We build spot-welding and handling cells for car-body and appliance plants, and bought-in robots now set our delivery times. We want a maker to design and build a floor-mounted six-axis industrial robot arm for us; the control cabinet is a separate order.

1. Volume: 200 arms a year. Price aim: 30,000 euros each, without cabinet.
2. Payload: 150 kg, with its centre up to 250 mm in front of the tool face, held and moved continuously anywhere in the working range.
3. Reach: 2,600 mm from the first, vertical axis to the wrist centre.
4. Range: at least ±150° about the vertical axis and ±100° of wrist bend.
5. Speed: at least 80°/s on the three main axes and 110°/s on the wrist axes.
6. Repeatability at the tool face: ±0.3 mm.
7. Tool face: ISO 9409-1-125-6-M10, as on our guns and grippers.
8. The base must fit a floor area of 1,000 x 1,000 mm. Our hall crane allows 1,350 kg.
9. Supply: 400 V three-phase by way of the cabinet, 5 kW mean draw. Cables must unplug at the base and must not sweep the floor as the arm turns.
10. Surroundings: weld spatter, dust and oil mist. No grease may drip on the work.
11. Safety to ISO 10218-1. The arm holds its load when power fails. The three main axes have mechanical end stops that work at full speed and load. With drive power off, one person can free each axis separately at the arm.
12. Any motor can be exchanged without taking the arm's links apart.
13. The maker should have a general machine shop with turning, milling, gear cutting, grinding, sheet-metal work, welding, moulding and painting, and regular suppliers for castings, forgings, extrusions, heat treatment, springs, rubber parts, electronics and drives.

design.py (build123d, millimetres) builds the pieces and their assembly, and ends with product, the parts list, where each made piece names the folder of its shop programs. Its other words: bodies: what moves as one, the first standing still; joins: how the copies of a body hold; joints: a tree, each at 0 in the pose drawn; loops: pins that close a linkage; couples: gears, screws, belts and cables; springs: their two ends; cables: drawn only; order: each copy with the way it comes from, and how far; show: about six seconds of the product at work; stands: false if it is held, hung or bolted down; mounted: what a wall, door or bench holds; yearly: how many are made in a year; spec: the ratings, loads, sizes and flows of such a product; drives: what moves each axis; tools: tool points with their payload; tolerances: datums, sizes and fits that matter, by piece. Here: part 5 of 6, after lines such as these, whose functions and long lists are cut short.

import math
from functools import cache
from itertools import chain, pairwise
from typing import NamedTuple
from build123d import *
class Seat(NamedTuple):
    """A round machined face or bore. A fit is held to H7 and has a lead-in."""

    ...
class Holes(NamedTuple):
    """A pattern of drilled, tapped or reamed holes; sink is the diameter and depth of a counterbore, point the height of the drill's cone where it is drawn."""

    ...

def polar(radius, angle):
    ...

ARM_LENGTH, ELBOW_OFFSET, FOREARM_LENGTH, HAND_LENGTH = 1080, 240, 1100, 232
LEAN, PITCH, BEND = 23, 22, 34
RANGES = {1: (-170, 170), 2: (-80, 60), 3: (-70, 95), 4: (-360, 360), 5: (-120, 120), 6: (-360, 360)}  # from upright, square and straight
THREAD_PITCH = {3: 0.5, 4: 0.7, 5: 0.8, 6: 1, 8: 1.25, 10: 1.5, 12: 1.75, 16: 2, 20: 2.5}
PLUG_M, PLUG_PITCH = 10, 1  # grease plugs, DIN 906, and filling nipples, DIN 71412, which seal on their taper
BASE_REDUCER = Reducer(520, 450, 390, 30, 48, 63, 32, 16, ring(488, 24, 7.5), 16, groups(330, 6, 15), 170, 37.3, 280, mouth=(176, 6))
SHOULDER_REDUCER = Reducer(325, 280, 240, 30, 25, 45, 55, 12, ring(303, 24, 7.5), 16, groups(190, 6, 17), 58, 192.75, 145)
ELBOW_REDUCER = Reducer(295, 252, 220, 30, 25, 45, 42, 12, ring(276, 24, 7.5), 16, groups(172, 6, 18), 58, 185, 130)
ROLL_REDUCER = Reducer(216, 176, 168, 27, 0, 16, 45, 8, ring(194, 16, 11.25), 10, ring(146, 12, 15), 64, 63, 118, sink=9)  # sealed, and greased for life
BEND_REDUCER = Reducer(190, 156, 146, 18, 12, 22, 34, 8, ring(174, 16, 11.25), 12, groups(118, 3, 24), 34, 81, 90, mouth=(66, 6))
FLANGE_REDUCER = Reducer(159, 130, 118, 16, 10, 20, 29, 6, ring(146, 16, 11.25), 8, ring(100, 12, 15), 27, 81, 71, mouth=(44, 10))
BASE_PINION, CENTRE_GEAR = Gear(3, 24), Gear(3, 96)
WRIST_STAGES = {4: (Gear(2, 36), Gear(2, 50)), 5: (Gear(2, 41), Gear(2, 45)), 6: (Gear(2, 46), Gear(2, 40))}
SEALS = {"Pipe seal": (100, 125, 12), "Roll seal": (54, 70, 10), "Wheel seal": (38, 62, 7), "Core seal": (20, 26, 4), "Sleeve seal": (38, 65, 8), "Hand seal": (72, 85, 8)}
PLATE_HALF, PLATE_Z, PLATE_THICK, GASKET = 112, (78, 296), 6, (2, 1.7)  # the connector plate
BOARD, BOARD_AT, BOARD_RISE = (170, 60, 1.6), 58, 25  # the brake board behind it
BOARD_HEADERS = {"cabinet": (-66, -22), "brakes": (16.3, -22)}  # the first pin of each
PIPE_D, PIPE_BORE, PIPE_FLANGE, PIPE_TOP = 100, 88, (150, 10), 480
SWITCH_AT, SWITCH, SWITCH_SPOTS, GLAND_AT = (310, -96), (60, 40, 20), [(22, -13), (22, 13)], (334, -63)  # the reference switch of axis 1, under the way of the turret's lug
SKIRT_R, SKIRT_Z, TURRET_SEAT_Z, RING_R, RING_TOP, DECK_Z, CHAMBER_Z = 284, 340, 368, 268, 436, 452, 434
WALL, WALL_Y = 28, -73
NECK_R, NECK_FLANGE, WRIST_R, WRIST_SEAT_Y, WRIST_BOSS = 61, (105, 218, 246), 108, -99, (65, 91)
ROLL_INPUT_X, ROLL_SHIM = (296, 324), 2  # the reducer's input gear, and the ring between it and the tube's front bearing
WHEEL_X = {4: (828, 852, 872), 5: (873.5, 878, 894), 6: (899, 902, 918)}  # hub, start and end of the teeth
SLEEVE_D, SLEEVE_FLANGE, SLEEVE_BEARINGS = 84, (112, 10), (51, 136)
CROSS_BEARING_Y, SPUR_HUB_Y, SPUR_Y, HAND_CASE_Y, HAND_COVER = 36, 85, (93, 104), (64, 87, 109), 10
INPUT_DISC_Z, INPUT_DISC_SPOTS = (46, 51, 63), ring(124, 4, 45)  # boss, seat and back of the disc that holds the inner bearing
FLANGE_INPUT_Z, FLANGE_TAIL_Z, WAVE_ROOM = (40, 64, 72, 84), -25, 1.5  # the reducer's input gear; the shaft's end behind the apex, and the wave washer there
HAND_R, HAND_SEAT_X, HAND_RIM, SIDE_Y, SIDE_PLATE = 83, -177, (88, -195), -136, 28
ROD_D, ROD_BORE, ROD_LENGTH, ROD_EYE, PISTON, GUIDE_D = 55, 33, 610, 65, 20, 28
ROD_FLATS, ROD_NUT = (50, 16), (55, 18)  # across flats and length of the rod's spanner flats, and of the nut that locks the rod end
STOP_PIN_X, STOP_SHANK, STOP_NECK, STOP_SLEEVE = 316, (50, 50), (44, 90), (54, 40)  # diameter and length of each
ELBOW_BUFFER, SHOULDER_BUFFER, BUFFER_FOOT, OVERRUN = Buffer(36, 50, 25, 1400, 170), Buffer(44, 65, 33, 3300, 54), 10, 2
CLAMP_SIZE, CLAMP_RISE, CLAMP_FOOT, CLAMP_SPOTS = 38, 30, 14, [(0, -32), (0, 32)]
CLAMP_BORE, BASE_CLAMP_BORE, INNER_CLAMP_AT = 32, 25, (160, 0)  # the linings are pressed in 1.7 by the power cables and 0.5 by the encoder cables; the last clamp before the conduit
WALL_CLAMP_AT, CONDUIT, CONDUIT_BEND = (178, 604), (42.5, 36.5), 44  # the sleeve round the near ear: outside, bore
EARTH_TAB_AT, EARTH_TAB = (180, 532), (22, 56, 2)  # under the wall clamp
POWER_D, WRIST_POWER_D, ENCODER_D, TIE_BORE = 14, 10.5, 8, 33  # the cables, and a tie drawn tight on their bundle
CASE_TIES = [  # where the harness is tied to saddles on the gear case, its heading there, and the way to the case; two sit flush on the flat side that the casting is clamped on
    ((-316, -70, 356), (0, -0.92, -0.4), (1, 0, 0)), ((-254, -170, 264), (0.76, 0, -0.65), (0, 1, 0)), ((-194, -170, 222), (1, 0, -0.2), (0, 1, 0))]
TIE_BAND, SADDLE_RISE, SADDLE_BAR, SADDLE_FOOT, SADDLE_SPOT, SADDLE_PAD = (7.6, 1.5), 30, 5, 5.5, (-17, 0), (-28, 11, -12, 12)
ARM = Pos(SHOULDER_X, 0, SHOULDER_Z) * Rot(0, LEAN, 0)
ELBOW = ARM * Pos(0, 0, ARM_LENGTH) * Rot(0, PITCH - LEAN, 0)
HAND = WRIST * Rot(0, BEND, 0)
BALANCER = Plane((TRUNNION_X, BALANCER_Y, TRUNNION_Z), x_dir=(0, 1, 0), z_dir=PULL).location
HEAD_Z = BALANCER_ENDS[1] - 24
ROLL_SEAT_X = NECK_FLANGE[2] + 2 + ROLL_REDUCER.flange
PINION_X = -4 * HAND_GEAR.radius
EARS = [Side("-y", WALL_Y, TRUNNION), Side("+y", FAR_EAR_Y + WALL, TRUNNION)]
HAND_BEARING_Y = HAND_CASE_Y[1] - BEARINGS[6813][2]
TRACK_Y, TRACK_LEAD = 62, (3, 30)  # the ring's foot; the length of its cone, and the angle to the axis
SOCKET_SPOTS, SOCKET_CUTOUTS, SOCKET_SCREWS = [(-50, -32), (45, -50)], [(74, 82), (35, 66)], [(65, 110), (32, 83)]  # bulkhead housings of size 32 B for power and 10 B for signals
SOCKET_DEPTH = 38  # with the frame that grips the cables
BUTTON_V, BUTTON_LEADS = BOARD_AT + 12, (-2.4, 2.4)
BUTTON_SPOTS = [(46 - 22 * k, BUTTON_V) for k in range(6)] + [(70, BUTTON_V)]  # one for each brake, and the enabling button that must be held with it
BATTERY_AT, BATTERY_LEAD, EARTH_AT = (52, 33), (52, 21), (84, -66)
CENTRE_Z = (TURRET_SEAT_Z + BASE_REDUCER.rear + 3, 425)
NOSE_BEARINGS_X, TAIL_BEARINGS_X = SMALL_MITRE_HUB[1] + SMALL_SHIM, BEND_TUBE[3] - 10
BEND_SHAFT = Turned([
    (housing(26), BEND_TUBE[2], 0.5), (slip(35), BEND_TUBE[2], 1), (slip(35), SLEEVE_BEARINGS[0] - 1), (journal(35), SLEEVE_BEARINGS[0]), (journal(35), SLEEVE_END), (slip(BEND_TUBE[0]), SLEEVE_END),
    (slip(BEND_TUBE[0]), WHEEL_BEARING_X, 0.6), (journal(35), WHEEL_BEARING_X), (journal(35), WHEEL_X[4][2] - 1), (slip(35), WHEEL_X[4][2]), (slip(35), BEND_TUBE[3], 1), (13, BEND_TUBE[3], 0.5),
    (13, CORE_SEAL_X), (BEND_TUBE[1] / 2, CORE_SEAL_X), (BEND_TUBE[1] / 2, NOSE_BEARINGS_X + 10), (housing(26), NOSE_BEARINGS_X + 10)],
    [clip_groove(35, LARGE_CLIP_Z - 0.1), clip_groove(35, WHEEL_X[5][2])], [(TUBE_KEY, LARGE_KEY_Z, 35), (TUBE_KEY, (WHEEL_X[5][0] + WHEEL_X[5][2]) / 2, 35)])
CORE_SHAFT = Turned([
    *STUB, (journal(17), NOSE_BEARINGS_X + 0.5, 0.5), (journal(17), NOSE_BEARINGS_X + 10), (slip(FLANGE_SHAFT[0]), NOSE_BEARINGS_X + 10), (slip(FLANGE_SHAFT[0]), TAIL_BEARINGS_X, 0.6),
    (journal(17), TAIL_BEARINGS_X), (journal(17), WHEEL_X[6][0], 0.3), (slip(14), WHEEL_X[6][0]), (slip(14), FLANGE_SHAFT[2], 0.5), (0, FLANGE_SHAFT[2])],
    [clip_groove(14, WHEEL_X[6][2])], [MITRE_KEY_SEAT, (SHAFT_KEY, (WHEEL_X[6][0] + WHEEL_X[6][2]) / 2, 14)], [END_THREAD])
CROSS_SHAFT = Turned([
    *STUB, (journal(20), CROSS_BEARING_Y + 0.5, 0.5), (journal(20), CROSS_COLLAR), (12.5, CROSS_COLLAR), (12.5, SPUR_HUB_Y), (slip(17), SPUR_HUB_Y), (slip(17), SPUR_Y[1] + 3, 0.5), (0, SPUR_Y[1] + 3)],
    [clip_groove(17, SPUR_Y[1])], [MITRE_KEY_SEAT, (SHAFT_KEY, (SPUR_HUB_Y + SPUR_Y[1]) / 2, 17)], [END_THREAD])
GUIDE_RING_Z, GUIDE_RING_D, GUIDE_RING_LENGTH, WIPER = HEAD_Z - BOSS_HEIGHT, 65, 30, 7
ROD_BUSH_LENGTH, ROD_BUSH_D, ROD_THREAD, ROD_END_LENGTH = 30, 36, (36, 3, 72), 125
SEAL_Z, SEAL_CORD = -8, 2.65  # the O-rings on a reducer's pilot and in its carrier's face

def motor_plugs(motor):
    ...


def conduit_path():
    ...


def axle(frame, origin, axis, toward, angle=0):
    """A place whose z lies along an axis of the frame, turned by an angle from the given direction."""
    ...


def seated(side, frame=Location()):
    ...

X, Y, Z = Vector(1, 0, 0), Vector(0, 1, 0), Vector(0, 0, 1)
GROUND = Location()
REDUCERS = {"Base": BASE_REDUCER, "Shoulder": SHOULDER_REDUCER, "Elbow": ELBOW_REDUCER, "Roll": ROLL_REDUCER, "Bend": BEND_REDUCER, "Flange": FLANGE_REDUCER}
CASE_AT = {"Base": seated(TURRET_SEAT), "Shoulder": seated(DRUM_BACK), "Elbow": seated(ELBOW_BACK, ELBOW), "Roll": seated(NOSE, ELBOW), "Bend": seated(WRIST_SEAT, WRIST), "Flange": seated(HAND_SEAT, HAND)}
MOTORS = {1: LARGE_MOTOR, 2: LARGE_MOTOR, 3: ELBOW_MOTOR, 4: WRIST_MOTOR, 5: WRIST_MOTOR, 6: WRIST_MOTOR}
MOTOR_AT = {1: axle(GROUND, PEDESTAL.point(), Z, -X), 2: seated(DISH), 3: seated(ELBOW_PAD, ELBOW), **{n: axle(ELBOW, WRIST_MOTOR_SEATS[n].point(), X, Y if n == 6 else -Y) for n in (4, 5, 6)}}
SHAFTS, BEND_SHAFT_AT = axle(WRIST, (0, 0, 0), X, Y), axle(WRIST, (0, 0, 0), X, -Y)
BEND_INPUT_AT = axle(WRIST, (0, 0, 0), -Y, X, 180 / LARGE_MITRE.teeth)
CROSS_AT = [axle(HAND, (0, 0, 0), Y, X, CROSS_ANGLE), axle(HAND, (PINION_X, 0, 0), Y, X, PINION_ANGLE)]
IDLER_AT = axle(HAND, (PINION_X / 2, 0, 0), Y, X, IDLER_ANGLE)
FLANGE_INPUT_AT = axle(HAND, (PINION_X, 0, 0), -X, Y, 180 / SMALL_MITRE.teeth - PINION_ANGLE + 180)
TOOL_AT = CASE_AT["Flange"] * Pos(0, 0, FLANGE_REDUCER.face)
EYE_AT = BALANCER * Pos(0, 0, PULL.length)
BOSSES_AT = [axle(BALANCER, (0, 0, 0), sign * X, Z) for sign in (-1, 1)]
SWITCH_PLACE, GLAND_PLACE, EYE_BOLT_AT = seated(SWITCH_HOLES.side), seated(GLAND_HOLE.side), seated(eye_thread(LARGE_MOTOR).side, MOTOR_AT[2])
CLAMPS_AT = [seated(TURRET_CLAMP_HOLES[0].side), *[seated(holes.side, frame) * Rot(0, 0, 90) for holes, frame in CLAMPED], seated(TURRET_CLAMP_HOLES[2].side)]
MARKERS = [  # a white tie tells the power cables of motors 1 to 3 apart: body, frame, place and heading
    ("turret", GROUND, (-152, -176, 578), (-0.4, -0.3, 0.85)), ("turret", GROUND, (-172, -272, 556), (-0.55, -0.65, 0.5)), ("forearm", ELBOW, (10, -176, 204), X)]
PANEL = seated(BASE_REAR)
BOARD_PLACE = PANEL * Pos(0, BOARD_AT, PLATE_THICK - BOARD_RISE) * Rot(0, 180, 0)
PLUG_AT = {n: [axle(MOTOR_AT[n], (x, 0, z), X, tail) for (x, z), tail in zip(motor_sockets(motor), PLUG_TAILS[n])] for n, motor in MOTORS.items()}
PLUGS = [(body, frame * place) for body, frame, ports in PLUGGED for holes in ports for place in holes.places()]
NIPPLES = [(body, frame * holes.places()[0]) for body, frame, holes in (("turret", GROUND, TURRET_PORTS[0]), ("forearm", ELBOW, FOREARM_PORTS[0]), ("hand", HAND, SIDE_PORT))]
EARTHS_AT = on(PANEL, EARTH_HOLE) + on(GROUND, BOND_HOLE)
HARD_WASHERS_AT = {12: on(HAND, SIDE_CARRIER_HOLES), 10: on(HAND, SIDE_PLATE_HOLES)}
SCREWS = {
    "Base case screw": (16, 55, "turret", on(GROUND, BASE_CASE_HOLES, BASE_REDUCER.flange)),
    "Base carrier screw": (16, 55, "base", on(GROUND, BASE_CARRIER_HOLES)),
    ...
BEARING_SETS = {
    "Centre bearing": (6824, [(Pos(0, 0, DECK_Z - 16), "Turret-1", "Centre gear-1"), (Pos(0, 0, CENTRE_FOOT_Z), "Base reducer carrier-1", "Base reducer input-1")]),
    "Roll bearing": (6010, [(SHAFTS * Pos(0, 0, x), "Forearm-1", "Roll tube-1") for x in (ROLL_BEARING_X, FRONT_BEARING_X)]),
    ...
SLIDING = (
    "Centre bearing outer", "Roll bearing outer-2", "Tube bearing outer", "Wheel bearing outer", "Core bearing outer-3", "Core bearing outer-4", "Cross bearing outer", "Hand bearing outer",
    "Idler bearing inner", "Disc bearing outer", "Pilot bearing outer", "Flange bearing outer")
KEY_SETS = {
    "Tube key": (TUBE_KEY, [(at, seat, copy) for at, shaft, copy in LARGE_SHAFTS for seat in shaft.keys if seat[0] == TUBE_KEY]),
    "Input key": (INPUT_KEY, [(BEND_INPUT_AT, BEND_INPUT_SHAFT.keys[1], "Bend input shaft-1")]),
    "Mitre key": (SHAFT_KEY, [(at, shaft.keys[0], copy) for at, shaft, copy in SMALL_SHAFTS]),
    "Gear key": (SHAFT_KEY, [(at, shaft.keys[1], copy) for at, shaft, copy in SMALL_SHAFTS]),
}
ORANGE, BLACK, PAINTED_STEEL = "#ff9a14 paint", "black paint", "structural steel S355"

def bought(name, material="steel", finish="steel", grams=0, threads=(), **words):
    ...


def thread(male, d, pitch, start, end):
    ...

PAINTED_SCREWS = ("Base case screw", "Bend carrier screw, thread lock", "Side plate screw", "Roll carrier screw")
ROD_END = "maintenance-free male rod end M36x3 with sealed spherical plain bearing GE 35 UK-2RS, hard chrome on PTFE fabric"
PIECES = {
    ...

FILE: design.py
    "Wave washer": bought("curved spring washer 17x24x0.3 for a ball bearing", "spring steel", "blackened steel", flexible=True),
    **{name: bought(f"hardened spacer washer {size}") for name, size in (("Wheel spacer", "35x41x1.5"), ("Roll spacer", f"50x58x{ROLL_SHIM}"))},
    **{name: bought(f"hardened washer ISO 7092 M{m}, 300 HV", finish=ORANGE) for name, m in (("Carrier washer", 12), ("Side plate washer", 10))},
    **{name: bought("lip seal {}x{}x{} NBR".format(*size), "rubber NBR", "black rubber") for name, size in SEALS.items()},
    "Sleeve ring": bought(f"O-ring {SLEEVE_D - 4}x{SEAL_CORD} NBR", "rubber NBR", "black rubber"),
    "Seal track": bought(f"hardened inner ring for a lip seal {WRIST_BOSS[0]}x{SEALS['Hand seal'][0]}x{HAND_BEARING_Y - TRACK_Y}, bore N6 for shrinking on, outside h9, plunge-ground to Ra 0.4, with a lead-in", "bearing steel 100Cr6"),
    "Rod wiper": bought(f"rod wiper {ROD_D}x{GUIDE_RING_D}x{WIPER} NBR", "rubber NBR", "black rubber"),
    "Guide ring": bought(f"self-lubricating flanged bush {ROD_D}x{GUIDE_RING_D}x{GUIDE_RING_LENGTH + 5}, bronze with graphite plugs", "phosphor bronze", "bronze"),
    "Rod bush": bought(f"self-lubricating bush {GUIDE_D}x{ROD_BUSH_D}x{ROD_BUSH_LENGTH}, bronze with graphite plugs", "phosphor bronze", "bronze"),
    "Pipe flange seal": bought(f"O-ring {PIPE_D}x2 NBR", "rubber NBR", "black rubber"),
    "Pipe grommet": bought(f"edge-protection grommet for tube {PIPE_D}x6, NBR", "rubber NBR", "black rubber"),
    "Plate dowel": {"bought": "ISO2338 8x24"},
    "Side dowel": {"bought": "ISO2338 10x45"},
    "Grease plug": bought("taper screw plug DIN 906 M10x1", finish="zinc steel", threads=[thread(True, PLUG_M, PLUG_PITCH, (0, 0, 0), (0, 0, -8))]),
    "Grease nipple": bought("grease nipple DIN 71412 M6", finish="zinc steel", threads=[thread(True, 6, 1, (0, 0, 0), (0, 0, -5.5))]),
    "Filling nipple": bought("grease nipple DIN 71412 M10x1", finish="zinc steel", threads=[thread(True, PLUG_M, PLUG_PITCH, (0, 0, 0), (0, 0, -5.5))]),
    "Eye bolt": bought("lifting eye bolt DIN 580 M8", finish=BLACK, threads=[thread(True, 8, THREAD_PITCH[8], (0, 0, 0), (0, 0, -13))]),
    "Rod end": bought(ROD_END, finish="zinc steel", threads=[thread(True, *ROD_THREAD[:2], (0, 0, -44), (0, 0, -ROD_END_LENGTH))]),
    "Rod nut": bought("thin lock nut ISO 8675 M36x3, class 05", finish="zinc steel", threads=[thread(False, *ROD_THREAD[:2], (0, 0, 0), (0, 0, ROD_NUT[1]))]),
    "Breather": bought("breather M10x1 with sintered filter", "brass", ORANGE, threads=[thread(True, PLUG_M, PLUG_PITCH, (0, 0, 0), (0, 0, -7))]),
    "Rod end ball": bought(ROD_END),
    "Warning plate": bought("embossed steel warning plate 114x120x1, bent to the barrel: loaded springs, don't open, return to the maker for scrapping", finish="#f7c600 paint"),
    **{name: bought(f"single-use crush buffer for robot axes {size.d}x{size.length}, {size.joules} J over {size.stroke} mm, for an M8 screw", "TPU", "dark grey rubber") for name, size in (
        ("Buffer", ELBOW_BUFFER), ("Shoulder buffer", SHOULDER_BUFFER))},
    "Stop sleeve": bought(f"polyurethane buffer sleeve {STOP_NECK[0]}x{STOP_SLEEVE[0]}x{STOP_SLEEVE[1]}, 95 Shore A", "TPU", "dark grey rubber"),
    "Reference switch": bought("inductive proximity switch, 24 V, range 15 mm, with cable", "PBT-GF30", "black plastic", 90),
    "Switch gland": {"bought": "GLAND M12", "finish": "black plastic"},
    "Conduit": bought("corrugated conduit NW 36, PA6", "PA6", "black plastic", 70),
    **{name: bought(f"cable tie {TIE_BAND[0]} wide, PA6", "PA6", "white plastic") for name in ("Cable tie", "Marker tie")},
    "Tie saddle": bought("heavy cable tie mount for an M6 screw, PA6", "PA6", "black plastic"),
    "Earth tab": bought("earthing tab {}x{}x{} for a tool's bonding lead".format(*EARTH_TAB), finish="zinc steel"),
    **{name: bought(f"split harness clamp with rubber lining, bore {bore}, PA6", "PA6", "black plastic") for name, bore in (("Wall clamp", CONDUIT[0]), ("Harness clamp", CLAMP_BORE), ("Base clamp", BASE_CLAMP_BORE))},
    "Power socket": bought("keyed heavy-duty bulkhead socket 32 B with locking levers and strain-relief frame, 690 V, 10 poles of 70 A, 9 of 40 A and earth", "aluminium", "grey paint", 850),
    "Signal socket": bought("keyed heavy-duty bulkhead socket 10 B with locking levers and strain-relief frame, 42 poles of 10 A, for encoders and brakes", "aluminium", "grey paint", 240),
    "Battery box": bought("encoder back-up battery box with two primary cells ER14505, 3.6 V, fused", "ABS", "black plastic", 70),
    "Earth terminal": bought("ring terminal M6", "copper", "tin"),
    "Earth lock washer": bought("toothed lock washer DIN 6797 A6.4", "spring steel", "zinc steel"),
    "Release button": bought("panel push button, normally open, 24 V 3 A", "brass", "black plastic", 6, [thread(True, 7, 0.75, (0, 0, -PLATE_THICK), (0, 0, 3))]),
    "Button nut": bought("panel nut M7x0.75", "brass", "nickel", threads=[thread(False, 7, 0.75, (0, 0, 0), (0, 0, 2))]),
    "Standoff": {"bought": f"STANDOFF M3x{BOARD_RISE}"},
    **{name: {"bought": f"ISO4762 M{m}x{length}", "finish": ORANGE if name in PAINTED_SCREWS else "blackened steel"} for name, (m, length, *_) in SCREWS.items()},
}


def some(name, *numbers):
    return [f"{name}-{n}" for n in numbers]


def one(*names):
    return [f"{name}-1" for name in names]


def many(name, count=0):
    return some(name, *range(1, (count or len(SCREWS[name][3])) + 1))


STOP_BLOCKS = many("Stop block", 2) + many("Shoulder stop block", 2)
BUTTONS = len(BUTTON_SPOTS)
BODIES = {
    "base": one("Base", "Base reducer carrier", "Cable pipe", "Pipe flange", "Pipe flange seal", "Pipe grommet", "Stop pin", "Stop sleeve", "Reference switch", "Switch gland", "Harness bracket", "Base clamp", "Centre circlip")
    + one("Plate gasket", "Connector plate", "Button guard", "Power socket", "Signal socket", "Battery box", "Brake board") + ["Harness clamp-5"]
    + many("Earth terminal", 2) + many("Earth lock washer", 2) + many("Release button", BUTTONS) + many("Button nut", BUTTONS) + many("Standoff", 6),
    "turret": one("Turret", "Base reducer case", "Base reducer seal", "Shoulder reducer case", "Shoulder reducer seal", "Pipe seal", "Wall clamp", "Harness clamp", "Conduit", "Eye bolt", "Earth tab")
    + ["Base clamp-2"] + many("Shoulder buffer", 2) + many("Marker tie", 2)
    + [copy for name in ("Large motor", "Large motor seal", "Large power plug", "Encoder plug", "Trunnion pin", "Grease nipple") for copy in some(name, 1, 2)],
    "centre gear": one("Centre gear", "Base reducer input"),
    "rotor 1": one("Large motor rotor", "Base pinion", "Large end washer"),
    "rotor 2": ["Large motor rotor-2", "Shoulder reducer input-1"],
    "lower arm": one("Lower arm", "Shoulder reducer carrier", "Elbow reducer carrier", "Crank pin", "Rod end ball") + ["Large end washer-2"] + STOP_BLOCKS + some("Harness clamp", 2, 3),
    "balancer": one("Balancer barrel", "Balancer head", "Balancer cap", "Guide tube", "Guide ring", "Rod wiper", "Breather", "Warning plate", "Outer spring", "Inner spring") + many("Trunnion boss", 2) + many("Trunnion bush", 2),
    "balancer rod": one("Balancer rod", "Piston", "Rod end", "Rod nut") + many("Rod bush", 2),
    "forearm": one("Forearm", "Motor plate", "Elbow motor", "Elbow reducer case", "Elbow reducer seal", "Roll reducer case", "Roll reducer seal", "Roll seal", "Roll retainer") + ["Large motor seal-3", "Large power plug-3", "Harness clamp-4"]
    + many("Wrist motor", 3) + many("Wrist motor seal", 3) + many("Small power plug", 3) + some("Encoder plug", 3, 4, 5, 6) + many("Plate dowel", 2) + many("Cable tie", 3)
    + many("Tie saddle", 3) + ["Marker tie-3"] + many("Buffer", 2),
    "rotor 3": one("Elbow motor rotor", "Elbow reducer input"),
    "rotor 4": ["Wrist motor rotor-1", "Roll pinion-1", "Pinion washer-1"],
    "rotor 5": ["Wrist motor rotor-2", "Bend pinion-1", "Pinion washer-2"],
    "rotor 6": ["Wrist motor rotor-3", "Flange pinion-1", "Pinion washer-3"],
    "roll tube": one("Roll tube", "Roll wheel", "Roll reducer input", "Roll circlip", "Roll spacer", "Wheel seal"),
    "bend wheel": one("Bend wheel"),
    "flange wheel": one("Flange wheel"),
    "wrist": one("Wrist body", "Roll reducer carrier", "Bearing sleeve", "Sleeve seal", "Sleeve ring", "Seal track", "Input disc", "Disc circlip", "Bend reducer case", "Bend reducer seal", "Bore circlip", "Hand circlip"),
    "bend tube": one("Bend tube", "Large mitre gear", "Core seal", "Wheel spacer") + some("Tube circlip", 1, 3) + some("Large shim", 1, 2),
    "core shaft": one("Core shaft", "Small mitre gear", "Mitre washer", "Mitre shim", "Core circlip"),
    "bend input": one("Bend input shaft", "Bend reducer input") + ["Large mitre gear-2", "Tube circlip-2", "Gear circlip-3"] + some("Large shim", 3, 4),
    "cross shaft": ["Cross shaft-1", "Small mitre gear-2", "Mitre washer-2", "Cross shim-1", "Gear circlip-1"],
    "hand": one("Hand", "Side plate", "Hand cover", "Hand seal", "Bend reducer carrier", "Flange reducer case", "Flange reducer seal", "Idler stud", "Idler circlip", "Wave washer")
    + ["Bore circlip-2"] + many("Side dowel", 2) + many("Carrier washer", len(HARD_WASHERS_AT[12])) + many("Side plate washer", len(HARD_WASHERS_AT[10])),
    "cross gear": one("Hand gear"),
    "idler": one("Idler gear"),
    "pinion shaft": ["Cross shaft-2", "Small mitre gear-3", "Mitre washer-3", "Cross shim-2", "Gear circlip-2", "Hand gear-2"],
    "flange input": one("Flange input shaft", "Flange reducer input") + ["Small mitre gear-4"] + some("Core circlip", 2, 3),
    "flange": one("Tool flange", "Flange reducer carrier", "Flange shim"),
}
for name, ports in (("Grease plug", PLUGS), ("Filling nipple", NIPPLES)):
    for n, (body, _) in enumerate(ports, 1):
        BODIES[body].append(f"{name}-{n}")
PRESSED = [(f"{name} {part}-{n}", seat) for name, (_, fitted) in BEARING_SETS.items() for n, (_, *seats) in enumerate(fitted, 1) for part, seat in zip(("outer", "inner"), seats)]
PRESSED += [(f"{name}-{n}", shaft) for name, (_, fitted) in KEY_SETS.items() for n, (*_, shaft) in enumerate(fitted, 1)]
for copy, seat in PRESSED:
    next(copies for copies in BODIES.values() if seat in copies).append(copy)
for name in REDUCERS:
    next(copies for copies in BODIES.values() if f"{name} reducer carrier-1" in copies).append(f"{name} carrier seal-1")
for name, (_, _, body, _) in SCREWS.items():
    BODIES[body] += many(name)

JOINS = [
    *[[copy, seat, "press"] for copy, seat in PRESSED if not copy.startswith(SLIDING)],
    *[[*one(*pair), "press"] for pair in (
        ("Roll wheel", "Roll tube"), ("Idler stud", "Hand"), ("Pipe grommet", "Cable pipe"), ("Guide ring", "Balancer head"), ("Rod wiper", "Balancer head"), ("Stop sleeve", "Stop pin"),
        ("Pipe seal", "Turret"), ("Roll seal", "Forearm"), ("Wheel seal", "Roll wheel"), ("Core seal", "Bend tube"), ("Sleeve seal", "Bearing sleeve"), ("Hand seal", "Hand"), ("Seal track", "Wrist body"))],
    *[[f"{a}-{n}", b.format(n), "press"] for n in (1, 2) for a, b in (("Trunnion bush", "Trunnion boss-{}"), ("Rod bush", "Balancer rod-1"), ("Plate dowel", "Forearm-1"), ("Side dowel", "Hand-1"))],
    *[[copy, "Connector plate-1", "press"] for copy in many("Standoff", 6)],
    *[[*pair, "weld"] for pair in (one("Balancer head", "Balancer barrel"), one("Guide tube", "Balancer cap"), one("Balancer cap", "Balancer barrel"), one("Piston", "Balancer rod"), one("Pipe flange", "Cable pipe"), one("Warning plate", "Balancer barrel"))],  # MAG
    *[[copy, "Balancer barrel-1", "weld"] for copy in many("Trunnion boss", 2)],
    [*one("Conduit", "Wall clamp"), "clamp"],
    *[[f"Cable tie-{n}", f"Tie saddle-{n}", "linked"] for n in (1, 2, 3)],
    *[[clip, seat, "snap"] for clip, seat in (
        *[(f"Tube circlip-{n}", "Bend tube-1" if n % 2 else "Bend input shaft-1") for n in (1, 2, 3)], ("Roll circlip-1", "Roll tube-1"), ("Core circlip-1", "Core shaft-1"),
        ("Core circlip-2", "Flange input shaft-1"), ("Core circlip-3", "Flange input shaft-1"), ("Gear circlip-1", "Cross shaft-1"), ("Gear circlip-2", "Cross shaft-2"),
        ("Idler circlip-1", "Idler stud-1"), ("Bore circlip-1", "Wrist body-1"), ("Bore circlip-2", "Hand-1"), ("Disc circlip-1", "Input disc-1"),
        ("Gear circlip-3", "Bend input shaft-1"), ("Centre circlip-1", "Base reducer carrier-1"), ("Hand circlip-1", "Wrist body-1"))],
]


def spot(frame, *point):
    return [round(v, 3) for v in (frame * Pos(*point)).position]


def way(frame, direction=Z):
    return [round(v, 6) for v in (frame * Pos(direction)).position - frame.position]


def hinge(name, parent, child, frame, z=0, limits=None):
    """A hinge about the z of a place."""
    return {"name": name, "type": "hinge", "on": parent, "moves": child, "at": spot(frame, 0, 0, z), "axis": way(frame), **({"range": limits} if limits else {})}


def geared(follows, drive, ratio, *between, unit=False):
    return {"follows": follows, "drive": drive, "ratio": ratio, "between": list(between), **({"unit": True} if unit else {})}


def keyed(wheel, shaft, at, seat):
    """A wheel keyed on a shaft that turns in the next link: the key adds that link's turn to the wheel's."""
    return {"between": [wheel, shaft], "at": spot(at, seat[2] / 2, 0, seat[1]), "axis": way(at)}


POSE = {1: 0, 2: LEAN, 3: PITCH - LEAN, 4: 0, 5: BEND, 6: 0}
TRAVEL = {n: [end - POSE[n] for end in ends] for n, ends in RANGES.items()}
# The controller keeps each axis in its range. Buffered stops lie just past both ends of axes 1, 2 and 3; the wrist has none.
JOINTS = [
    hinge("axis 1", "base", "turret", GROUND, TURRET_SEAT_Z, TRAVEL[1]),
    hinge("axis 2", "turret", "lower arm", CASE_AT["Shoulder"], 30, TRAVEL[2]),
    hinge("axis 3", "lower arm", "forearm", CASE_AT["Elbow"], 30, TRAVEL[3]),
    hinge("axis 4", "forearm", "wrist", SHAFTS, ROLL_SEAT_X, TRAVEL[4]),
    hinge("axis 5", "wrist", "hand", CROSS_AT[0], WRIST_SEAT_Y, TRAVEL[5]),
    hinge("axis 6", "hand", "flange", CASE_AT["Flange"], 10, TRAVEL[6]),
    hinge("centre gear", "turret", "centre gear", GROUND, CENTRE_Z[0]),
    *[hinge(f"rotor {n}", "turret" if n < 3 else "forearm", f"rotor {n}", MOTOR_AT[n], 60) for n in MOTORS],
    hinge("roll tube", "forearm", "roll tube", SHAFTS, WHEEL_X[4][0] - 8),
    hinge("bend wheel", "forearm", "bend wheel", SHAFTS, WHEEL_X[5][1]),
    hinge("flange wheel", "forearm", "flange wheel", SHAFTS, WHEEL_X[6][1]),
    hinge("bend tube", "wrist", "bend tube", SHAFTS, SLEEVE_BEARINGS[1]),
    hinge("core shaft", "wrist", "core shaft", SHAFTS, NOSE_BEARINGS_X + 5),
    hinge("bend input", "wrist", "bend input", BEND_INPUT_AT, INPUT_DISC_Z[1] + 5),
    hinge("cross shaft", "wrist", "cross shaft", CROSS_AT[0], CROSS_BEARING_Y + 14),
    hinge("cross gear", "hand", "cross gear", CROSS_AT[0], sum(SPUR_Y) / 2),
    hinge("idler", "hand", "idler", IDLER_AT, sum(SPUR_Y) / 2),
    hinge("pinion shaft", "hand", "pinion shaft", CROSS_AT[1], CROSS_BEARING_Y + 14),
    hinge("flange input", "hand", "flange input", CASE_AT["Flange"], HAND_SEAT_X - PINION_X + FLANGE_TAIL_Z + 3),
    hinge("trunnions", "turret", "balancer", BOSSES_AT[1]),
    {"name": "balancer stroke", "type": "slide", "on": "balancer", "moves": "balancer rod", "at": spot(BALANCER, 0, 0, HEAD_Z), "axis": way(BALANCER), "range": [-33, 217]},
]
STAGE_RATIO = {n: wheel.teeth / pinion.teeth for n, (pinion, wheel) in WRIST_STAGES.items()}
COUPLES = [
    geared("centre gear", "axis 1", -BASE_REDUCER.ratio, *one("Base reducer input", "Base reducer case"), unit=True),
    geared("rotor 1", "centre gear", -CENTRE_GEAR.teeth / BASE_PINION.teeth, *one("Base pinion", "Centre gear")),
    geared("rotor 2", "axis 2", -SHOULDER_REDUCER.ratio, *one("Shoulder reducer input", "Shoulder reducer carrier"), unit=True),
    geared("rotor 3", "axis 3", ELBOW_REDUCER.ratio, *one("Elbow reducer input", "Elbow reducer case"), unit=True),
    geared("roll tube", "axis 4", -ROLL_REDUCER.ratio, *one("Roll reducer input", "Roll reducer carrier"), unit=True),
    geared("rotor 4", "roll tube", -STAGE_RATIO[4], *one("Roll pinion", "Roll wheel")),
    geared("bend input", "axis 5", -BEND_REDUCER.ratio, *one("Bend reducer input", "Bend reducer carrier"), unit=True),
    geared("bend tube", "bend input", -1, *some("Large mitre gear", 1, 2)),
    geared("rotor 5", "bend wheel", -STAGE_RATIO[5], *one("Bend pinion", "Bend wheel")),
    geared("flange input", "axis 6", FLANGE_REDUCER.ratio, *one("Flange reducer input", "Flange reducer carrier"), unit=True),
    geared("pinion shaft", "flange input", -1, *some("Small mitre gear", 3, 4)),
    geared("idler", "pinion shaft", -1, "Idler gear-1", "Hand gear-2"),
    geared("cross gear", "idler", -1, "Hand gear-1", "Idler gear-1"),
    geared("core shaft", "cross shaft", -1, *some("Small mitre gear", 1, 2)),
    geared("rotor 6", "flange wheel", -STAGE_RATIO[6], *one("Flange pinion", "Flange wheel")),
]
LOOPS = [
    {"between": ["balancer rod", "lower arm"], "at": spot(EYE_AT, 0, 0, 0), "axis": [0, 1, 0]},  # the rod end is a ball joint, which also takes up misalignment
    keyed("bend wheel", "bend tube", BEND_SHAFT_AT, BEND_SHAFT.keys[1]),
    keyed("flange wheel", "core shaft", SHAFTS, CORE_SHAFT.keys[1]),
    keyed("cross gear", "cross shaft", CROSS_AT[0], CROSS_SHAFT.keys[1]),
]


def drive(axis, motor, n, rated, peak, speed, **words):
    return {"joint": f"axis {axis}", "by": [f"{motor}-{n}", f"{motor} rotor-{n}"], "rated": rated, "peak": peak, "speed": speed, "brake": True, **words}


# Rated torque is the motor's, times the ratio, at 80% efficiency, or the reducer's where that is less. Axis 2 is held to 80 degrees a second for the sake of its buffers
DRIVES = [
    drive(1, "Large motor", 1, 4000, 10000, 100), drive(2, "Large motor", 2, 4900, 12250, 80), drive(3, "Elbow motor", 1, 3724, 9310, 90),
    drive(4, "Wrist motor", 1, 800, 2000, 130), drive(5, "Wrist motor", 2, 784, 1960, 130, **{"with": "axis 4"}), drive(6, "Wrist motor", 3, 412, 1029, 200, **{"with": "axis 5"}),
]


# Order of assembly. Where its steps can't say it:
#   The input gears of axes 2 and 3 are screwed to their motors on the bench, and go in and come out with them; here they go in with the reducers
#   Motor plate and hand cover are laid on anaerobic flange sealant, and the gear chambers are filled with grease by their plugs; neither is drawn
#   The balancer's cap is welded on in a press that holds 8.2 kN of spring force, and its rod is drawn out to the crank pin with a jack
#   The rod end is set with thread locker, and its nut is tightened to 600 N m against the rod's flats
#   The side plate's screws are tightened when the hand has centred itself on its far bearing; the two dowel holes are then reamed through both
#   The cables of motors 1 and 2 are laid in their clamp on the deck before the balancer is hung over it
#   Roll wheel, idler bearing and seal track are set with retaining compound, which also seals the roll wheel's keyway and the track's seat
def put(copies, frame=None, direction=Z, travel=100):
    return {"put": copies, **({"from": way(frame, direction), "travel": travel} if frame is not None else {})}


def led(copies, frame, *moves):
    """Brought in along several straight moves, given from its place outward."""
    return {"put": copies, "path": [way(frame, Vector(move)) for move in moves]}


def fitted(name, steps, frame, direction, travel):
    """A group that is built aside and then put in."""
    return [{"group": name, "steps": steps}, put([f"@{name}"], frame, direction, travel)]


def driven(name, travel=0):
    _, length, _, places = SCREWS[name]
    return put(many(name), places[0], Z, travel or length + 20)


def bearing(name, n, frame, direction, travel):
    return put([f"{name} outer-{n}", f"{name} inner-{n}"], frame, direction, travel)


def key_in(copy, at, along, travel):
    return led([copy], at, (7, 0, 0), (0, 0, along * travel))


def reducer_in(name, extra=(), travel=150):
    steps = [put(one(f"{name} reducer case", f"{name} reducer carrier", f"{name} reducer input")), put(one(f"{name} reducer seal"), CASE_AT[name], -Z, 140), put(one(f"{name} carrier seal"), CASE_AT[name], Z, 20), *extra]
    return [*fitted(f"{name.lower()} reducer", steps, CASE_AT[name], Z, travel), driven(f"{name} case screw")]


def motor_in(axis, motor, n, seal, pinion="", washer=""):
    at = MOTOR_AT[axis]
    steps = [put([f"{motor}-{n}", f"{motor} rotor-{n}"]), put([seal], at, -Z, 100)]
    steps += [put(one(pinion), at, -Z, 100), put([washer], at, -Z, 40), driven(f"{pinion} screw, thread lock")] if pinion else []
    return fitted(f"motor {axis}", steps, at, Z, 400)


def mitre_on(n, at, screw):
    return [put([f"Small mitre gear-{n}"], at, -Z, 40), put([f"Mitre washer-{n}"], at, -Z, 20), driven(screw)]


def large_mitre_on(n, at):
    """Between its two shim packs."""
    return [put([f"Large shim-{2 * n - 1}"], at, -Z, 40), key_in(f"Tube key-{2 * n + 1}", at, -1, 40), put([f"Large mitre gear-{n}"], at, -Z, 50), put([f"Large shim-{2 * n}"], at, -Z, 20), put([f"Tube circlip-{n}"], at, -Z, 20)]


def cross_shaft_in(n, screw):
    at = CROSS_AT[n - 1]
    steps = [put([f"Cross shaft-{n}"]), *[bearing("Cross bearing", 2 * n - k, at, -Z, 70) for k in (0, 1)], put([f"Cross shim-{n}"], at, -Z, 30)]
    steps += [put([f"Mitre key-{n + 1}"], at, X, 20), put([f"Gear key-{n + 1}"], at, X, 20), *mitre_on(n + 1, at, screw)]
    return [*fitted(f"cross shaft {n}", steps, at, Z, 120), put([f"Bore circlip-{n}"], at, Z, 60)]


def plugged(*numbers):
    return [put([f"Grease plug-{n}"], PLUGS[n - 1][1], Z, 50) for n in numbers]


def nipple_in(n):
    return put([f"Filling nipple-{n}"], NIPPLES[n - 1][1], Z, 30)


def screwed_on(name, screw, travel):
    """Copies that each face their own way, with one screw each."""
    return [put([copy], at, Z, travel) for n, at in enumerate(SCREWS[screw][3], 1) for copy in (f"{name}-{n}", f"{screw}-{n}")]


TURRET_STEPS = [
    put(one("Turret")), put(one("Pipe seal"), GROUND, -Z, 140),
    *reducer_in("Base", [
        bearing("Centre bearing", 2, GROUND, -Z, 50), put(one("Centre circlip"), GROUND, -Z, 30), put(one("Centre gear"), GROUND, Z, 40), driven("Centre gear screw"), bearing("Centre bearing", 1, GROUND, Z, 30)], 190),
]
FOOT_STEPS = [
    put(one("Base")), *fitted("stop pin", [put(one("Stop pin")), put(one("Stop sleeve"), GROUND, Z, 50)], GROUND, Z, 90), driven("Base stop screw", 260),
    put(one("Reference switch", "Switch gland"), GROUND, Z, 30), driven("Switch screw"), *plugged(len(PLUGS)), *fitted("turret", TURRET_STEPS, GROUND, Z, 120), driven("Base carrier screw", 260),
    put(one("Pipe flange seal"), GROUND, -Z, 260), *fitted("pipe", [put(one("Cable pipe")), put(one("Pipe flange"), GROUND, -Z, 30)], GROUND, -Z, 500), driven("Pipe screw", 280),
    put(one("Pipe grommet"), GROUND, Z, 30), put(["Earth terminal-2"], GROUND, -Z, 260), put(["Earth lock washer-2"], GROUND, -Z, 260), driven("Base earth screw", 260),
    put(one("Harness bracket"), GROUND, -Z, 260), driven("Bracket screw", 260),
    *[led([copy], GROUND, (0, 10 * side, 0), (0, 0, -150)) for copy, side in (("Harness clamp-5", 1), ("Base clamp-1", -1))],
    *[led(many(name), GROUND, (0, 25 * side, 0), (-40, 0, 0), (0, 0, -150)) for name, side in (("Left clamp screw", 1), ("Right clamp screw", -1))],
]
PANEL_STEPS = [
    put(one("Connector plate")), put(many("Standoff", 6), PANEL, Z, 40), put(many("Release button", BUTTONS), PANEL, -Z, 40), put(many("Button nut", BUTTONS), PANEL, Z, 20),
    put(one("Button guard"), PANEL, Z, 20), driven("Guard screw"),
    put(one("Power socket", "Signal socket", "Battery box"), PANEL, Z, 40), driven("Socket screw"),
    put(one("Earth terminal"), PANEL, -Z, 40), put(one("Earth lock washer"), PANEL, -Z, 40), driven("Earth screw"), put(one("Brake board"), BOARD_PLACE, Z, 30), driven("Board screw"),
]
BARREL_STEPS = [
    put(one("Balancer barrel")), put(one("Warning plate"), BALANCER, -Y, 20), put(one("Balancer head"), BALANCER, Z, 50), *[put([f"Trunnion boss-{n}"], at, Z, 40) for n, at in enumerate(BOSSES_AT, 1)],
]
BALANCER_STEPS = [
    {"group": "barrel", "steps": BARREL_STEPS}, put(["@barrel"]),
    *[put([f"Trunnion bush-{n}"], at, Z, 40) for n, at in enumerate(BOSSES_AT, 1)], put(one("Guide ring"), BALANCER, -Z, 620),
    put(one("Outer spring"), BALANCER, -Z, 600), put(one("Inner spring"), BALANCER, -Z, 600),
    *fitted("rod", [put(one("Balancer rod")), put(one("Piston"), BALANCER, -Z, 50), put(["Rod bush-2"], BALANCER, -Z, 80), put(["Rod bush-1"], BALANCER, -Z, 50)], BALANCER, -Z, 680),
    *fitted("cap", [put(one("Balancer cap")), put(one("Guide tube"), BALANCER, Z, 40)], BALANCER, -Z, 520), put(one("Rod wiper"), BALANCER, Z, 90), put(one("Breather"), BALANCER, Y, 20),
    *fitted("rod end", [put(one("Rod end", "Rod end ball")), put(one("Rod nut"), BALANCER, -Z, 90)], BALANCER, Z, 90),
]
SHAFT_STEPS = [
    put(one("Bend tube")), bearing("Tube bearing", 2, SHAFTS, -Z, 140), put(one("Bearing sleeve"), SHAFTS, -Z, 220), bearing("Tube bearing", 1, SHAFTS, -Z, 60),
    put(one("Sleeve seal"), SHAFTS, Z, 760), put(one("Sleeve ring"), SHAFTS, -Z, 200), *large_mitre_on(1, BEND_SHAFT_AT),
    bearing("Core bearing", 2, SHAFTS, -Z, 40), bearing("Core bearing", 1, SHAFTS, -Z, 40), put(one("Core shaft"), SHAFTS, Z, 900), put(one("Core seal"), SHAFTS, Z, 50),
    bearing("Core bearing", 3, SHAFTS, Z, 50), bearing("Core bearing", 4, SHAFTS, Z, 50), put(one("Mitre shim"), SHAFTS, -Z, 30), led(["Mitre key-1"], SHAFTS, (3, 0, 0), (0, 0, -30)), *mitre_on(1, SHAFTS, "Core shaft screw, thread lock"),
]
BEND_INPUT_STEPS = [
    put(one("Bend input shaft")), *fitted("disc", [put(one("Input disc")), bearing("Disc bearing", 1, BEND_INPUT_AT, -Z, 30), put(one("Disc circlip"), BEND_INPUT_AT, -Z, 20)], BEND_INPUT_AT, -Z, 50),
    *large_mitre_on(2, BEND_INPUT_AT), put(one("Input key"), BEND_INPUT_AT, X, 20),
]

FLANGE_INPUT_STEPS = [
    put(one("Flange input shaft")), put(["Mitre key-4", "Gear key-4"], FLANGE_INPUT_AT, X, 20), put(["Small mitre gear-4"], FLANGE_INPUT_AT, -Z, 70), put(["Core circlip-2"], FLANGE_INPUT_AT, -Z, 50),
    bearing("Flange bearing", 1, FLANGE_INPUT_AT, -Z, 20),
]
HAND_STEPS = [
    put(one("Hand")), put(one("Wave washer"), FLANGE_INPUT_AT, Z, 120), *fitted("flange input", FLANGE_INPUT_STEPS, FLANGE_INPUT_AT, Z, 120), *reducer_in("Flange"), put(["Core circlip-3"], TOOL_AT, Z, 30),
    bearing("Flange bearing", 2, TOOL_AT, Z, 20), *fitted("tool flange", [put(one("Tool flange")), put(one("Flange shim"), TOOL_AT, -Z, 30)], TOOL_AT, Z, 40), driven("Flange carrier screw"), driven("Tool screw"),
    *cross_shaft_in(2, "Pinion shaft screw, thread lock"), put(one("Idler stud"), HAND, Y, 50), put(one("Hand seal"), HAND, Y, 50), *plugged(8, 9),
]
WRIST_STEPS = [
    put(one("Wrist body")), *fitted("inner shafts", SHAFT_STEPS, SHAFTS, Z, 260), driven("Sleeve screw, thread lock"), *cross_shaft_in(1, "Cross shaft screw, thread lock"),
    *fitted("bend input", BEND_INPUT_STEPS, BEND_INPUT_AT, Z, 100), driven("Input disc screw, thread lock", 80), *reducer_in("Bend"), put(["Gear circlip-3"], BEND_INPUT_AT, Z, 30), bearing("Pilot bearing", 1, BEND_INPUT_AT, Z, 20),
    put(one("Seal track"), HAND, Y, 50), *fitted("hand", HAND_STEPS, HAND, Y, 260), put(one("Side plate"), HAND, -Y, 40), put(many("Carrier washer", len(HARD_WASHERS_AT[12])), HAND, -Y, 30), driven("Bend carrier screw, thread lock"),
    bearing("Hand bearing", 1, HAND, Y, 50), put(one("Hand circlip"), HAND, Y, 40), put(many("Side plate washer", len(HARD_WASHERS_AT[10])), HAND, -Y, 30), driven("Side plate screw"), put(many("Side dowel", 2), HAND, -Y, 60), nipple_in(3), *plugged(10),
    put(many("Hand gear", 2), HAND, Y, 40), put(many("Gear circlip", 2), HAND, Y, 20),
    *fitted("idler", [put(one("Idler gear")), bearing("Idler bearing", 1, HAND, Y, 30)], HAND, Y, 40), put(one("Idler circlip"), HAND, Y, 20),
    put(one("Hand cover"), HAND, Y, 30), driven("Hand cover screw, thread lock"), *plugged(11, 12),
]
FOREARM_STEPS = [
    put(one("Forearm")), put(one("Roll seal"), SHAFTS, Z, 140), bearing("Roll bearing", 1, SHAFTS, Z, 130), put(one("Roll retainer"), SHAFTS, Z, 110), driven("Retainer screw, thread lock", 110),
    *fitted("roll tube", [put(one("Roll tube")), bearing("Roll bearing", 2, SHAFTS, -Z, 60), put(one("Roll spacer"), SHAFTS, -Z, 50), put(["Tube key-1"], SHAFTS, X, 20)], SHAFTS, -Z, 600),
    *reducer_in("Roll"), put(one("Roll circlip"), SHAFTS, -Z, 80), key_in("Tube key-2", SHAFTS, 1, 110), put(one("Roll wheel"), SHAFTS, Z, 110),
    *fitted("wrist", WRIST_STEPS, SHAFTS, -Z, 720), *[led([copy], SHAFTS, (0, 0, -32), (*polar(120, 15 + 30 * k), 0)) for k, copy in enumerate(many("Roll carrier screw"))],
    put(one("Wheel seal"), SHAFTS, Z, 80), bearing("Wheel bearing", 1, SHAFTS, Z, 80), put(one("Wheel spacer"), SHAFTS, Z, 70),
    key_in("Tube key-4", BEND_SHAFT_AT, 1, 70), put(one("Bend wheel"), SHAFTS, Z, 70), put(["Tube circlip-3"], SHAFTS, Z, 40),
    key_in("Gear key-1", SHAFTS, 1, 40), put(one("Flange wheel"), SHAFTS, Z, 40), put(one("Core circlip"), SHAFTS, Z, 20),
    put(many("Plate dowel", 2), ELBOW, X, 30), put(one("Motor plate"), ELBOW, X, 400), driven("Motor plate screw"),
    *[step for n, name in enumerate(("Roll", "Bend", "Flange"), 1) for step in motor_in(n + 3, "Wrist motor", n, f"Wrist motor seal-{n}", f"{name} pinion", f"Pinion washer-{n}")], driven("Wrist motor screw", 240),
    *reducer_in("Elbow"), *motor_in(3, "Elbow motor", 1, "Large motor seal-3"), driven("Elbow motor screw", 320), driven("Elbow input screw", 120), nipple_in(2), *plugged(4, 5, 6, 7),
    *screwed_on("Buffer", "Elbow buffer screw", 70), *screwed_on("Tie saddle", "Saddle screw", 30),
]
ORDER = [
    {"group": "foot", "steps": FOOT_STEPS}, put(["@foot"]),
    *plugged(1, 2, 3), nipple_in(1),
    *motor_in(1, "Large motor", 1, "Large motor seal-1", "Base pinion", "Large end washer-1"), driven("Base motor screw", 340),
    *reducer_in("Shoulder"), *motor_in(2, "Large motor", 2, "Large motor seal-2"), driven("Shoulder motor screw", 340), driven("Shoulder input screw", 200), put(one("Eye bolt"), EYE_BOLT_AT, Z, 20),
    *screwed_on("Shoulder buffer", "Shoulder buffer screw", 90), put(["Base clamp-2"], GROUND, Z, 60), driven("Inner clamp screw"),
    *fitted("lower arm", [put(one("Lower arm")), put(STOP_BLOCKS, GROUND, -Y, 180), driven("Arm stop screw", 190), driven("Shoulder stop screw", 190)], GROUND, Y, 260), driven("Shoulder carrier screw", 210),
    *fitted("balancer", BALANCER_STEPS, BALANCER, -Z, 800), *[put([f"Trunnion pin-{n}"], seated(ear), Z, 70) for n, ear in enumerate(EARS, 1)], driven("Near trunnion screw"), driven("Far trunnion screw"),
    *[put([f"Grease nipple-{n}"], seated(ear), Z, 20) for n, ear in enumerate(EARS, 1)],
    led(one("Crank pin"), GROUND, (0, -115, 0), (45, 0, -82), (0, 450, 0)), put(["Large end washer-2"], GROUND, Y, 200), driven("Crank pin screw, thread lock", 200),
    *fitted("forearm", FOREARM_STEPS, GROUND, -Y, 200), driven("Elbow carrier screw"),
    *fitted("conduit", [put(one("Conduit")), put(one("Wall clamp"), GROUND, -X, 70)], GROUND, X, 350), *[put([copy], at, Z, 40) for copy, at in zip(many("Harness clamp", 4), CLAMPS_AT[1:])],
    *[driven(f"{name} clamp screw") for name in ("Wall", "Deck", "Arm", "Forearm")], *[put([copy]) | {"in_place": "tied"} for copy in many("Cable tie", 3) + many("Marker tie", 3)],
    put(one("Earth tab"), GROUND, -Y, 20), driven("Earth tab screw"),
    *[put([f"{'Large' if n < 4 else 'Small'} power plug-{(n - 1) % 3 + 1}"], PLUG_AT[n][0], Z, 18) for n in MOTORS], *[put([f"Encoder plug-{n}"], PLUG_AT[n][1], Z, 18) for n in MOTORS],
    put(one("Plate gasket"), PANEL, Z, 60), *fitted("panel", PANEL_STEPS, PANEL, Z, 100), driven("Connector plate screw", 60),
]

# Electrics. The cabinet is left out; the cables end at the two sockets in the base.
#   400 V three-phase, from six servo drivers in the cabinet, by the power socket and one power cable a motor (4 cores and a brake pair):
#     motors 1 and 2: 5.5 kW, 21 A rated, 52 A for 3 s, 4 mm2; motor 3: 4.4 kW, 17 A rated, 41 A for 3 s, 4 mm2; motors 4 to 6: 1.8 kW, 8.4 A rated, 20 A for 3 s, 1.5 mm2.
#     The nine phases of motors 1 to 3 lie on the socket's 70 A poles and end in 70 A plugs; those of the wrist on its 40 A poles, and in 23 A plugs.
#   24 V 6 A, from the cabinet, by the signal socket to the brake board: each brake (1 A on axes 1 to 3, 0.6 A on the wrist) is fed through a diode by its driver's brake output,
#     or by its release button while the enabling button is held. The brake loom is spliced behind the power socket to the brake pair of each power cable.
#     A suppressor across each coil lets it swing to -40 V, so that the current is gone in 50 ms; the cabinet's brake outputs are relay contacts with no diode of their own.
#   In a power cut a portable 24 V battery feeds the brake board, by a plug that fits the signal socket in place of the cabinet's.
#   24 V 15 mA for the reference switch of axis 1, from the cabinet's input card, by the signal socket and the switch's own cable.
#   5 V 0.15 A for each absolute encoder, from its driver, by the signal socket and one encoder cable a motor (supply, data and battery pairs).
#   3.6 V, from the battery box to the encoders' battery pairs at the signal socket, keeps the turn counts while the power is off.
#   The stop buttons on cabinet and pendant stop the axes under power and open the brake outputs; 0.5 s later, with all six brakes closed, they take the torque off (category 1).
#   The power socket's earth goes to the connector plate, to the base casting and, by each power cable's earth core, to every motor and the link that carries it.
def station(body, frame, point, heading, across=X):
    """A place on a harness: z runs along it, and its cables lie side by side in x and y."""
    heading = Vector(heading).normalized()
    return body, axle(frame, point, heading, Vector(across) - heading * heading.dot(Vector(across)))


def strand(stations, offset=(0, 0)):
    return [[body, spot(at, *offset, 0), way(at)] for body, at in stations]


def cable(d, through, finish="black rubber"):
    return {"d": d, "finish": finish, "through": through}


def clamped(body, number, sign, across):
    return station(body, CLAMPS_AT[number - 1], (0, 0, CLAMP_RISE), sign * X, across)


def sleeved(path, part):
    return station("turret", GROUND, path @ part, path % part, Z.cross(path % part))


SOCKET_BACK = PLATE_THICK - SOCKET_DEPTH
# Both bundles are clamped low in the base and again on the turret, and twist over the 700 mm between
UPPER_RUN = [
    station("base", GROUND, spot(CLAMPS_AT[5], 0, 0, CLAMP_RISE), -X, Z),
    station("base", GROUND, (-10, 15, 215), Z), station("turret", GROUND, (-10, 15, 462), Z), station("turret", GROUND, (-42, 68, 524), (-0.55, 0.83, 0)), clamped("turret", 2, 1, -Y),
    station("turret", GROUND, (-175, 350, 520), (-0.85, 0.3, 0.45), Y), station("lower arm", ARM, (-25, 372, 10), (-0.5, 0, 0.85), Y), clamped("lower arm", 3, -1, Z), clamped("lower arm", 4, -1, Z),
    station("lower arm", ARM, (-20, 360, ARM_LENGTH - 150), (0.2, 0.15, 1), Y), station("forearm", ELBOW, (-35, 352, 60), (-0.45, -0.35, 0.8), Y),
]
CASE_RUN = [
    station("forearm", ELBOW, (-160, 250, 165), (-0.6, -0.7, 0.4), Z), clamped("forearm", 5, -1, Y), station("forearm", ELBOW, (-278, 160, 358), (-0.75, -0.5, 0.4), (1, 0, 1)),
    station("forearm", ELBOW, (-316, 60, 370), -Y, Z), station("forearm", ELBOW, *CASE_TIES[0][:2], Z), station("forearm", ELBOW, (-302, -146, 312), (0.42, -0.66, -0.62), (0.1, -0.7, 0.7)),
    *[station("forearm", ELBOW, *tie[:2], -Y) for tie in CASE_TIES[1:]],
]
NEAR_RUN = [
    station("base", GROUND, spot(CLAMPS_AT[6], 0, 0, CLAMP_RISE), -X, Y), station("base", GROUND, (16, -16, 215), Z, Y), station("turret", GROUND, (16, -16, 464), Z, Y), station("turret", GROUND, (78, -12, 520), X, Y),
    clamped("turret", 8, 1, Y), *[sleeved(path, k / 12) for path in [conduit_path()] for k in range(13)],
]


def flat_run(z):
    """Behind the base motor the four cables lie one above the other."""
    return [station("turret", GROUND, (68, WALL_Y - 9, z + 18), (-1, 0.05, -0.1), Y), station("turret", GROUND, (-56, WALL_Y - 9, z), (-1, 0, -0.15), Y)]


def loose_run(body, frame, *points):
    return [station(body, frame, point, heading, (0.3, 0.5, 0.8)) for point, heading in points]


# For each motor's power and encoder cable: its place in the harness, and its own way from there to the plug
HARNESS = {
    (1, 0): (NEAR_RUN, (7.2, 0), flat_run(556) + loose_run("turret", GROUND, ((-112, -128, 538), (-0.5, -0.85, -0.1)), MARKERS[0][2:])),
    (1, 1): (NEAR_RUN, (0, 9), flat_run(594) + loose_run("turret", GROUND, ((-98, -125, 588), (-0.3, -0.95, 0)), ((-102, -212, 668), (0, -0.2, 1)))),
    (2, 0): (NEAR_RUN, (-7.2, 0), flat_run(571) + loose_run("turret", GROUND, ((-116, -142, 552), (-0.3, -0.93, -0.2)), MARKERS[1][2:])),
    (2, 1): (NEAR_RUN, (0, -9), flat_run(584) + loose_run("turret", GROUND, ((-100, -135, 570), (-0.25, -0.95, -0.2)), ((-170, -350, 560), (-0.5, -0.8, 0.3)))),
    (3, 0): (UPPER_RUN + CASE_RUN, (0, 0), loose_run("forearm", ELBOW, MARKERS[2][2:], ((140, -122, 176), (0.7, 0.45, -0.55)))),
    (3, 1): (UPPER_RUN + CASE_RUN, polar(11.5, 0), loose_run("forearm", ELBOW, ((0, -194, 198), (1, 0, -0.1)), ((92, -192, 140), (0.5, 0, -0.85)))),
    (4, 0): (UPPER_RUN + CASE_RUN, polar(12.5, 200), loose_run("forearm", ELBOW, ((-128, -152, 222), (1, 0.05, -0.1)))),
    (4, 1): (UPPER_RUN + CASE_RUN, polar(11.5, 150), loose_run("forearm", ELBOW, ((60, -160, 222), X), ((110, -143, 186), (0, 0.4, -0.9)))),
    (5, 0): (UPPER_RUN + CASE_RUN, polar(12.5, 50), loose_run("forearm", ELBOW, ((-128, -190, 220), (1, -0.1, 0.2)))),
    (5, 1): (UPPER_RUN + CASE_RUN, polar(11.5, 100), loose_run("forearm", ELBOW, ((66, -178, 222), X), ((108, -176, 256), Z))),
    (6, 0): (UPPER_RUN + CASE_RUN[:2], polar(12.5, 255), loose_run("forearm", ELBOW, ((-160, 182, 338), (1, 0.2, 0)))),
    (6, 1): (UPPER_RUN + CASE_RUN[:2], polar(11.5, 310), loose_run("forearm", ELBOW, ((-150, 172, 352), X), ((-46, 174, 352), X))),
}


def motor_cable(n, encoder):
    run, offset, tail = HARNESS[n, encoder]
    (u, v), (*_, reach, length) = SOCKET_SPOTS[encoder], motor_plugs(MOTORS[n])[encoder]
    across, along = ((8 if n > 3 else -8), 18 * ((n - 1) % 3 - 1)) if encoder else (22 * ((n - 1) % 3 - 1), (-6 if n > 3 else -28))
    start = station("base", PANEL, (u + across, v + along, SOCKET_BACK), -Z)
    end = station(run[-1][0], PLUG_AT[n][encoder], (length, 0, reach), -X, Y)
    return cable(ENCODER_D if encoder else POWER_D if n < 4 else WRIST_POWER_D, strand([start]) + strand(run, offset) + strand([*tail, end]))


def panel_wire(d, start, end, finish="black rubber"):
    """A half loop behind the connector plate."""
    start, end = Vector(start), Vector(end)
    span = Vector(end.X - start.X, end.Y - start.Y)
    turning = station("base", PANEL, (start.X + span.X / 2, start.Y + span.Y / 2, min(start.Z, end.Z) - span.length / 2), span, Z)
    return cable(d, strand([station("base", PANEL, start, -Z), turning, station("base", PANEL, end, Z)]), finish)


def socket_pole(n, u, v):
    return SOCKET_SPOTS[n][0] + u, SOCKET_SPOTS[n][1] + v, SOCKET_BACK


def header(name):
    x, y = BOARD_HEADERS[name]
    return -x - 17.8, y + BOARD_AT, PLATE_THICK - BOARD_RISE - BOARD[2]


CABLES = [
    *[motor_cable(n, encoder) for n, encoder in HARNESS],
    panel_wire(6, socket_pole(1, -8, 28), header("cabinet"), "grey rubber"),
    panel_wire(6, header("brakes"), socket_pole(0, -10, 30), "grey rubber"),
    panel_wire(3, (*BATTERY_LEAD, PLATE_THICK), socket_pole(1, 2, 28), "red rubber"),
    panel_wire(4, (EARTH_AT[0] - 7.5, EARTH_AT[1], -1), socket_pole(0, 30, 16), "green rubber"),
    cable(5, strand([station("base", PANEL, socket_pole(0, -26, 20), -Z), station("base", GROUND, (200, -64, 186), (-1, 0.1, 0.2)), station("base", EARTHS_AT[1], (7.5, 0, 1), -Z)]), "green rubber"),
    cable(4.5, strand([
        station("base", SWITCH_PLACE, (SWITCH[0] / 2, 0, SWITCH[2] / 2), X, Y), station("base", GLAND_PLACE, (22, -22, 44), (-0.2, 0.6, 0.8)), station("base", GLAND_PLACE, (0, 0, 22), -Z),
        station("base", GLAND_PLACE, (0, 0, -78), -Z), station("base", GROUND, (300, -10, 200), (0, 0.8, -0.6)), station("base", PANEL, socket_pole(1, 11, 28), Z)])),
    *[cable(1.2, strand([station("base", PANEL, (u + lead, v, PLATE_THICK - depth), -Z) for depth in (19, BOARD_RISE)]), "red rubber") for u, v in BUTTON_SPOTS for lead in BUTTON_LEADS],
]

CYCLE = [((0, -62, 8, 0, -92, 0), 1.5), ((0, -20, -8, 0, -112, 60), 0.9), ((95, -20, -8, 90, 30, -180), 1.6), ((95, -50, -25, 0, -70, 0), 1.2), ((0, 0, 0, 0, 0, 0), 1.4)]


GEAR_SEATS = (
    "centre bearing seat", "base motor seat", "roll bearing seat", "front bearing seat", "motor seat", "cross bearing seat", "pinion bearing seat", "input bearing seat", "hand bearing seat", "sleeve seat",
    "idler stud", "plate dowels", "dowel")
# Zones of seats that lie far from their datum or are cut in another set-up; the rod's spherical bearing takes up the crank's
WIDER_ZONES = {"crank": 0.3, "trunnion seat": 0.15, "base motor seat": 0.1, "plate dowels": 0.07} | dict.fromkeys(("shoulder motor seat", "elbow motor seat", "roll reducer seat", "front bearing seat"), 0.12)


def toleranced(point, d, size, ra=1.6, position=0):
    return {"at": [round(v, 3) for v in point], "d": round(d, 3), "size": size, "ra": ra, **({"position": position} if position else {})}


def drawing(cuts, *others, gears=0.06):
    """Pilots, bearing seats and dowel holes are held to H7 and placed to each other; those that set a gear's centre closer, and the large pilots wider. A seat that is drawn tight is held either side of that size."""
    features = []
    for title, cut in ((title, cut) for title, group in cuts.items() for cut in group):
        if isinstance(cut, Seat) and cut.fit or isinstance(cut, Holes) and cut.kind == "reamed":
            size, zone = "H7" if round(cut.d, 1) == cut.d else "JS6", WIDER_ZONES.get(title, gears if title in GEAR_SEATS else 0.15 if cut.d > 200 else 0.1)
            features += [toleranced(cut.side.point(spot, -min(cut.depth, 40) / 2), cut.d, size, position=zone) for spot in getattr(cut, "spots", [(0, 0)])]
    return {"general": "ISO 2768-mK", "features": features + list(others)}


def seats_of(*seats):
    """Bearing seats on the axis of a turned piece: z, diameter and tolerance."""
    return drawing({}, *[toleranced((0, 0, z), d, size, 0.8) for z, d, size in seats])
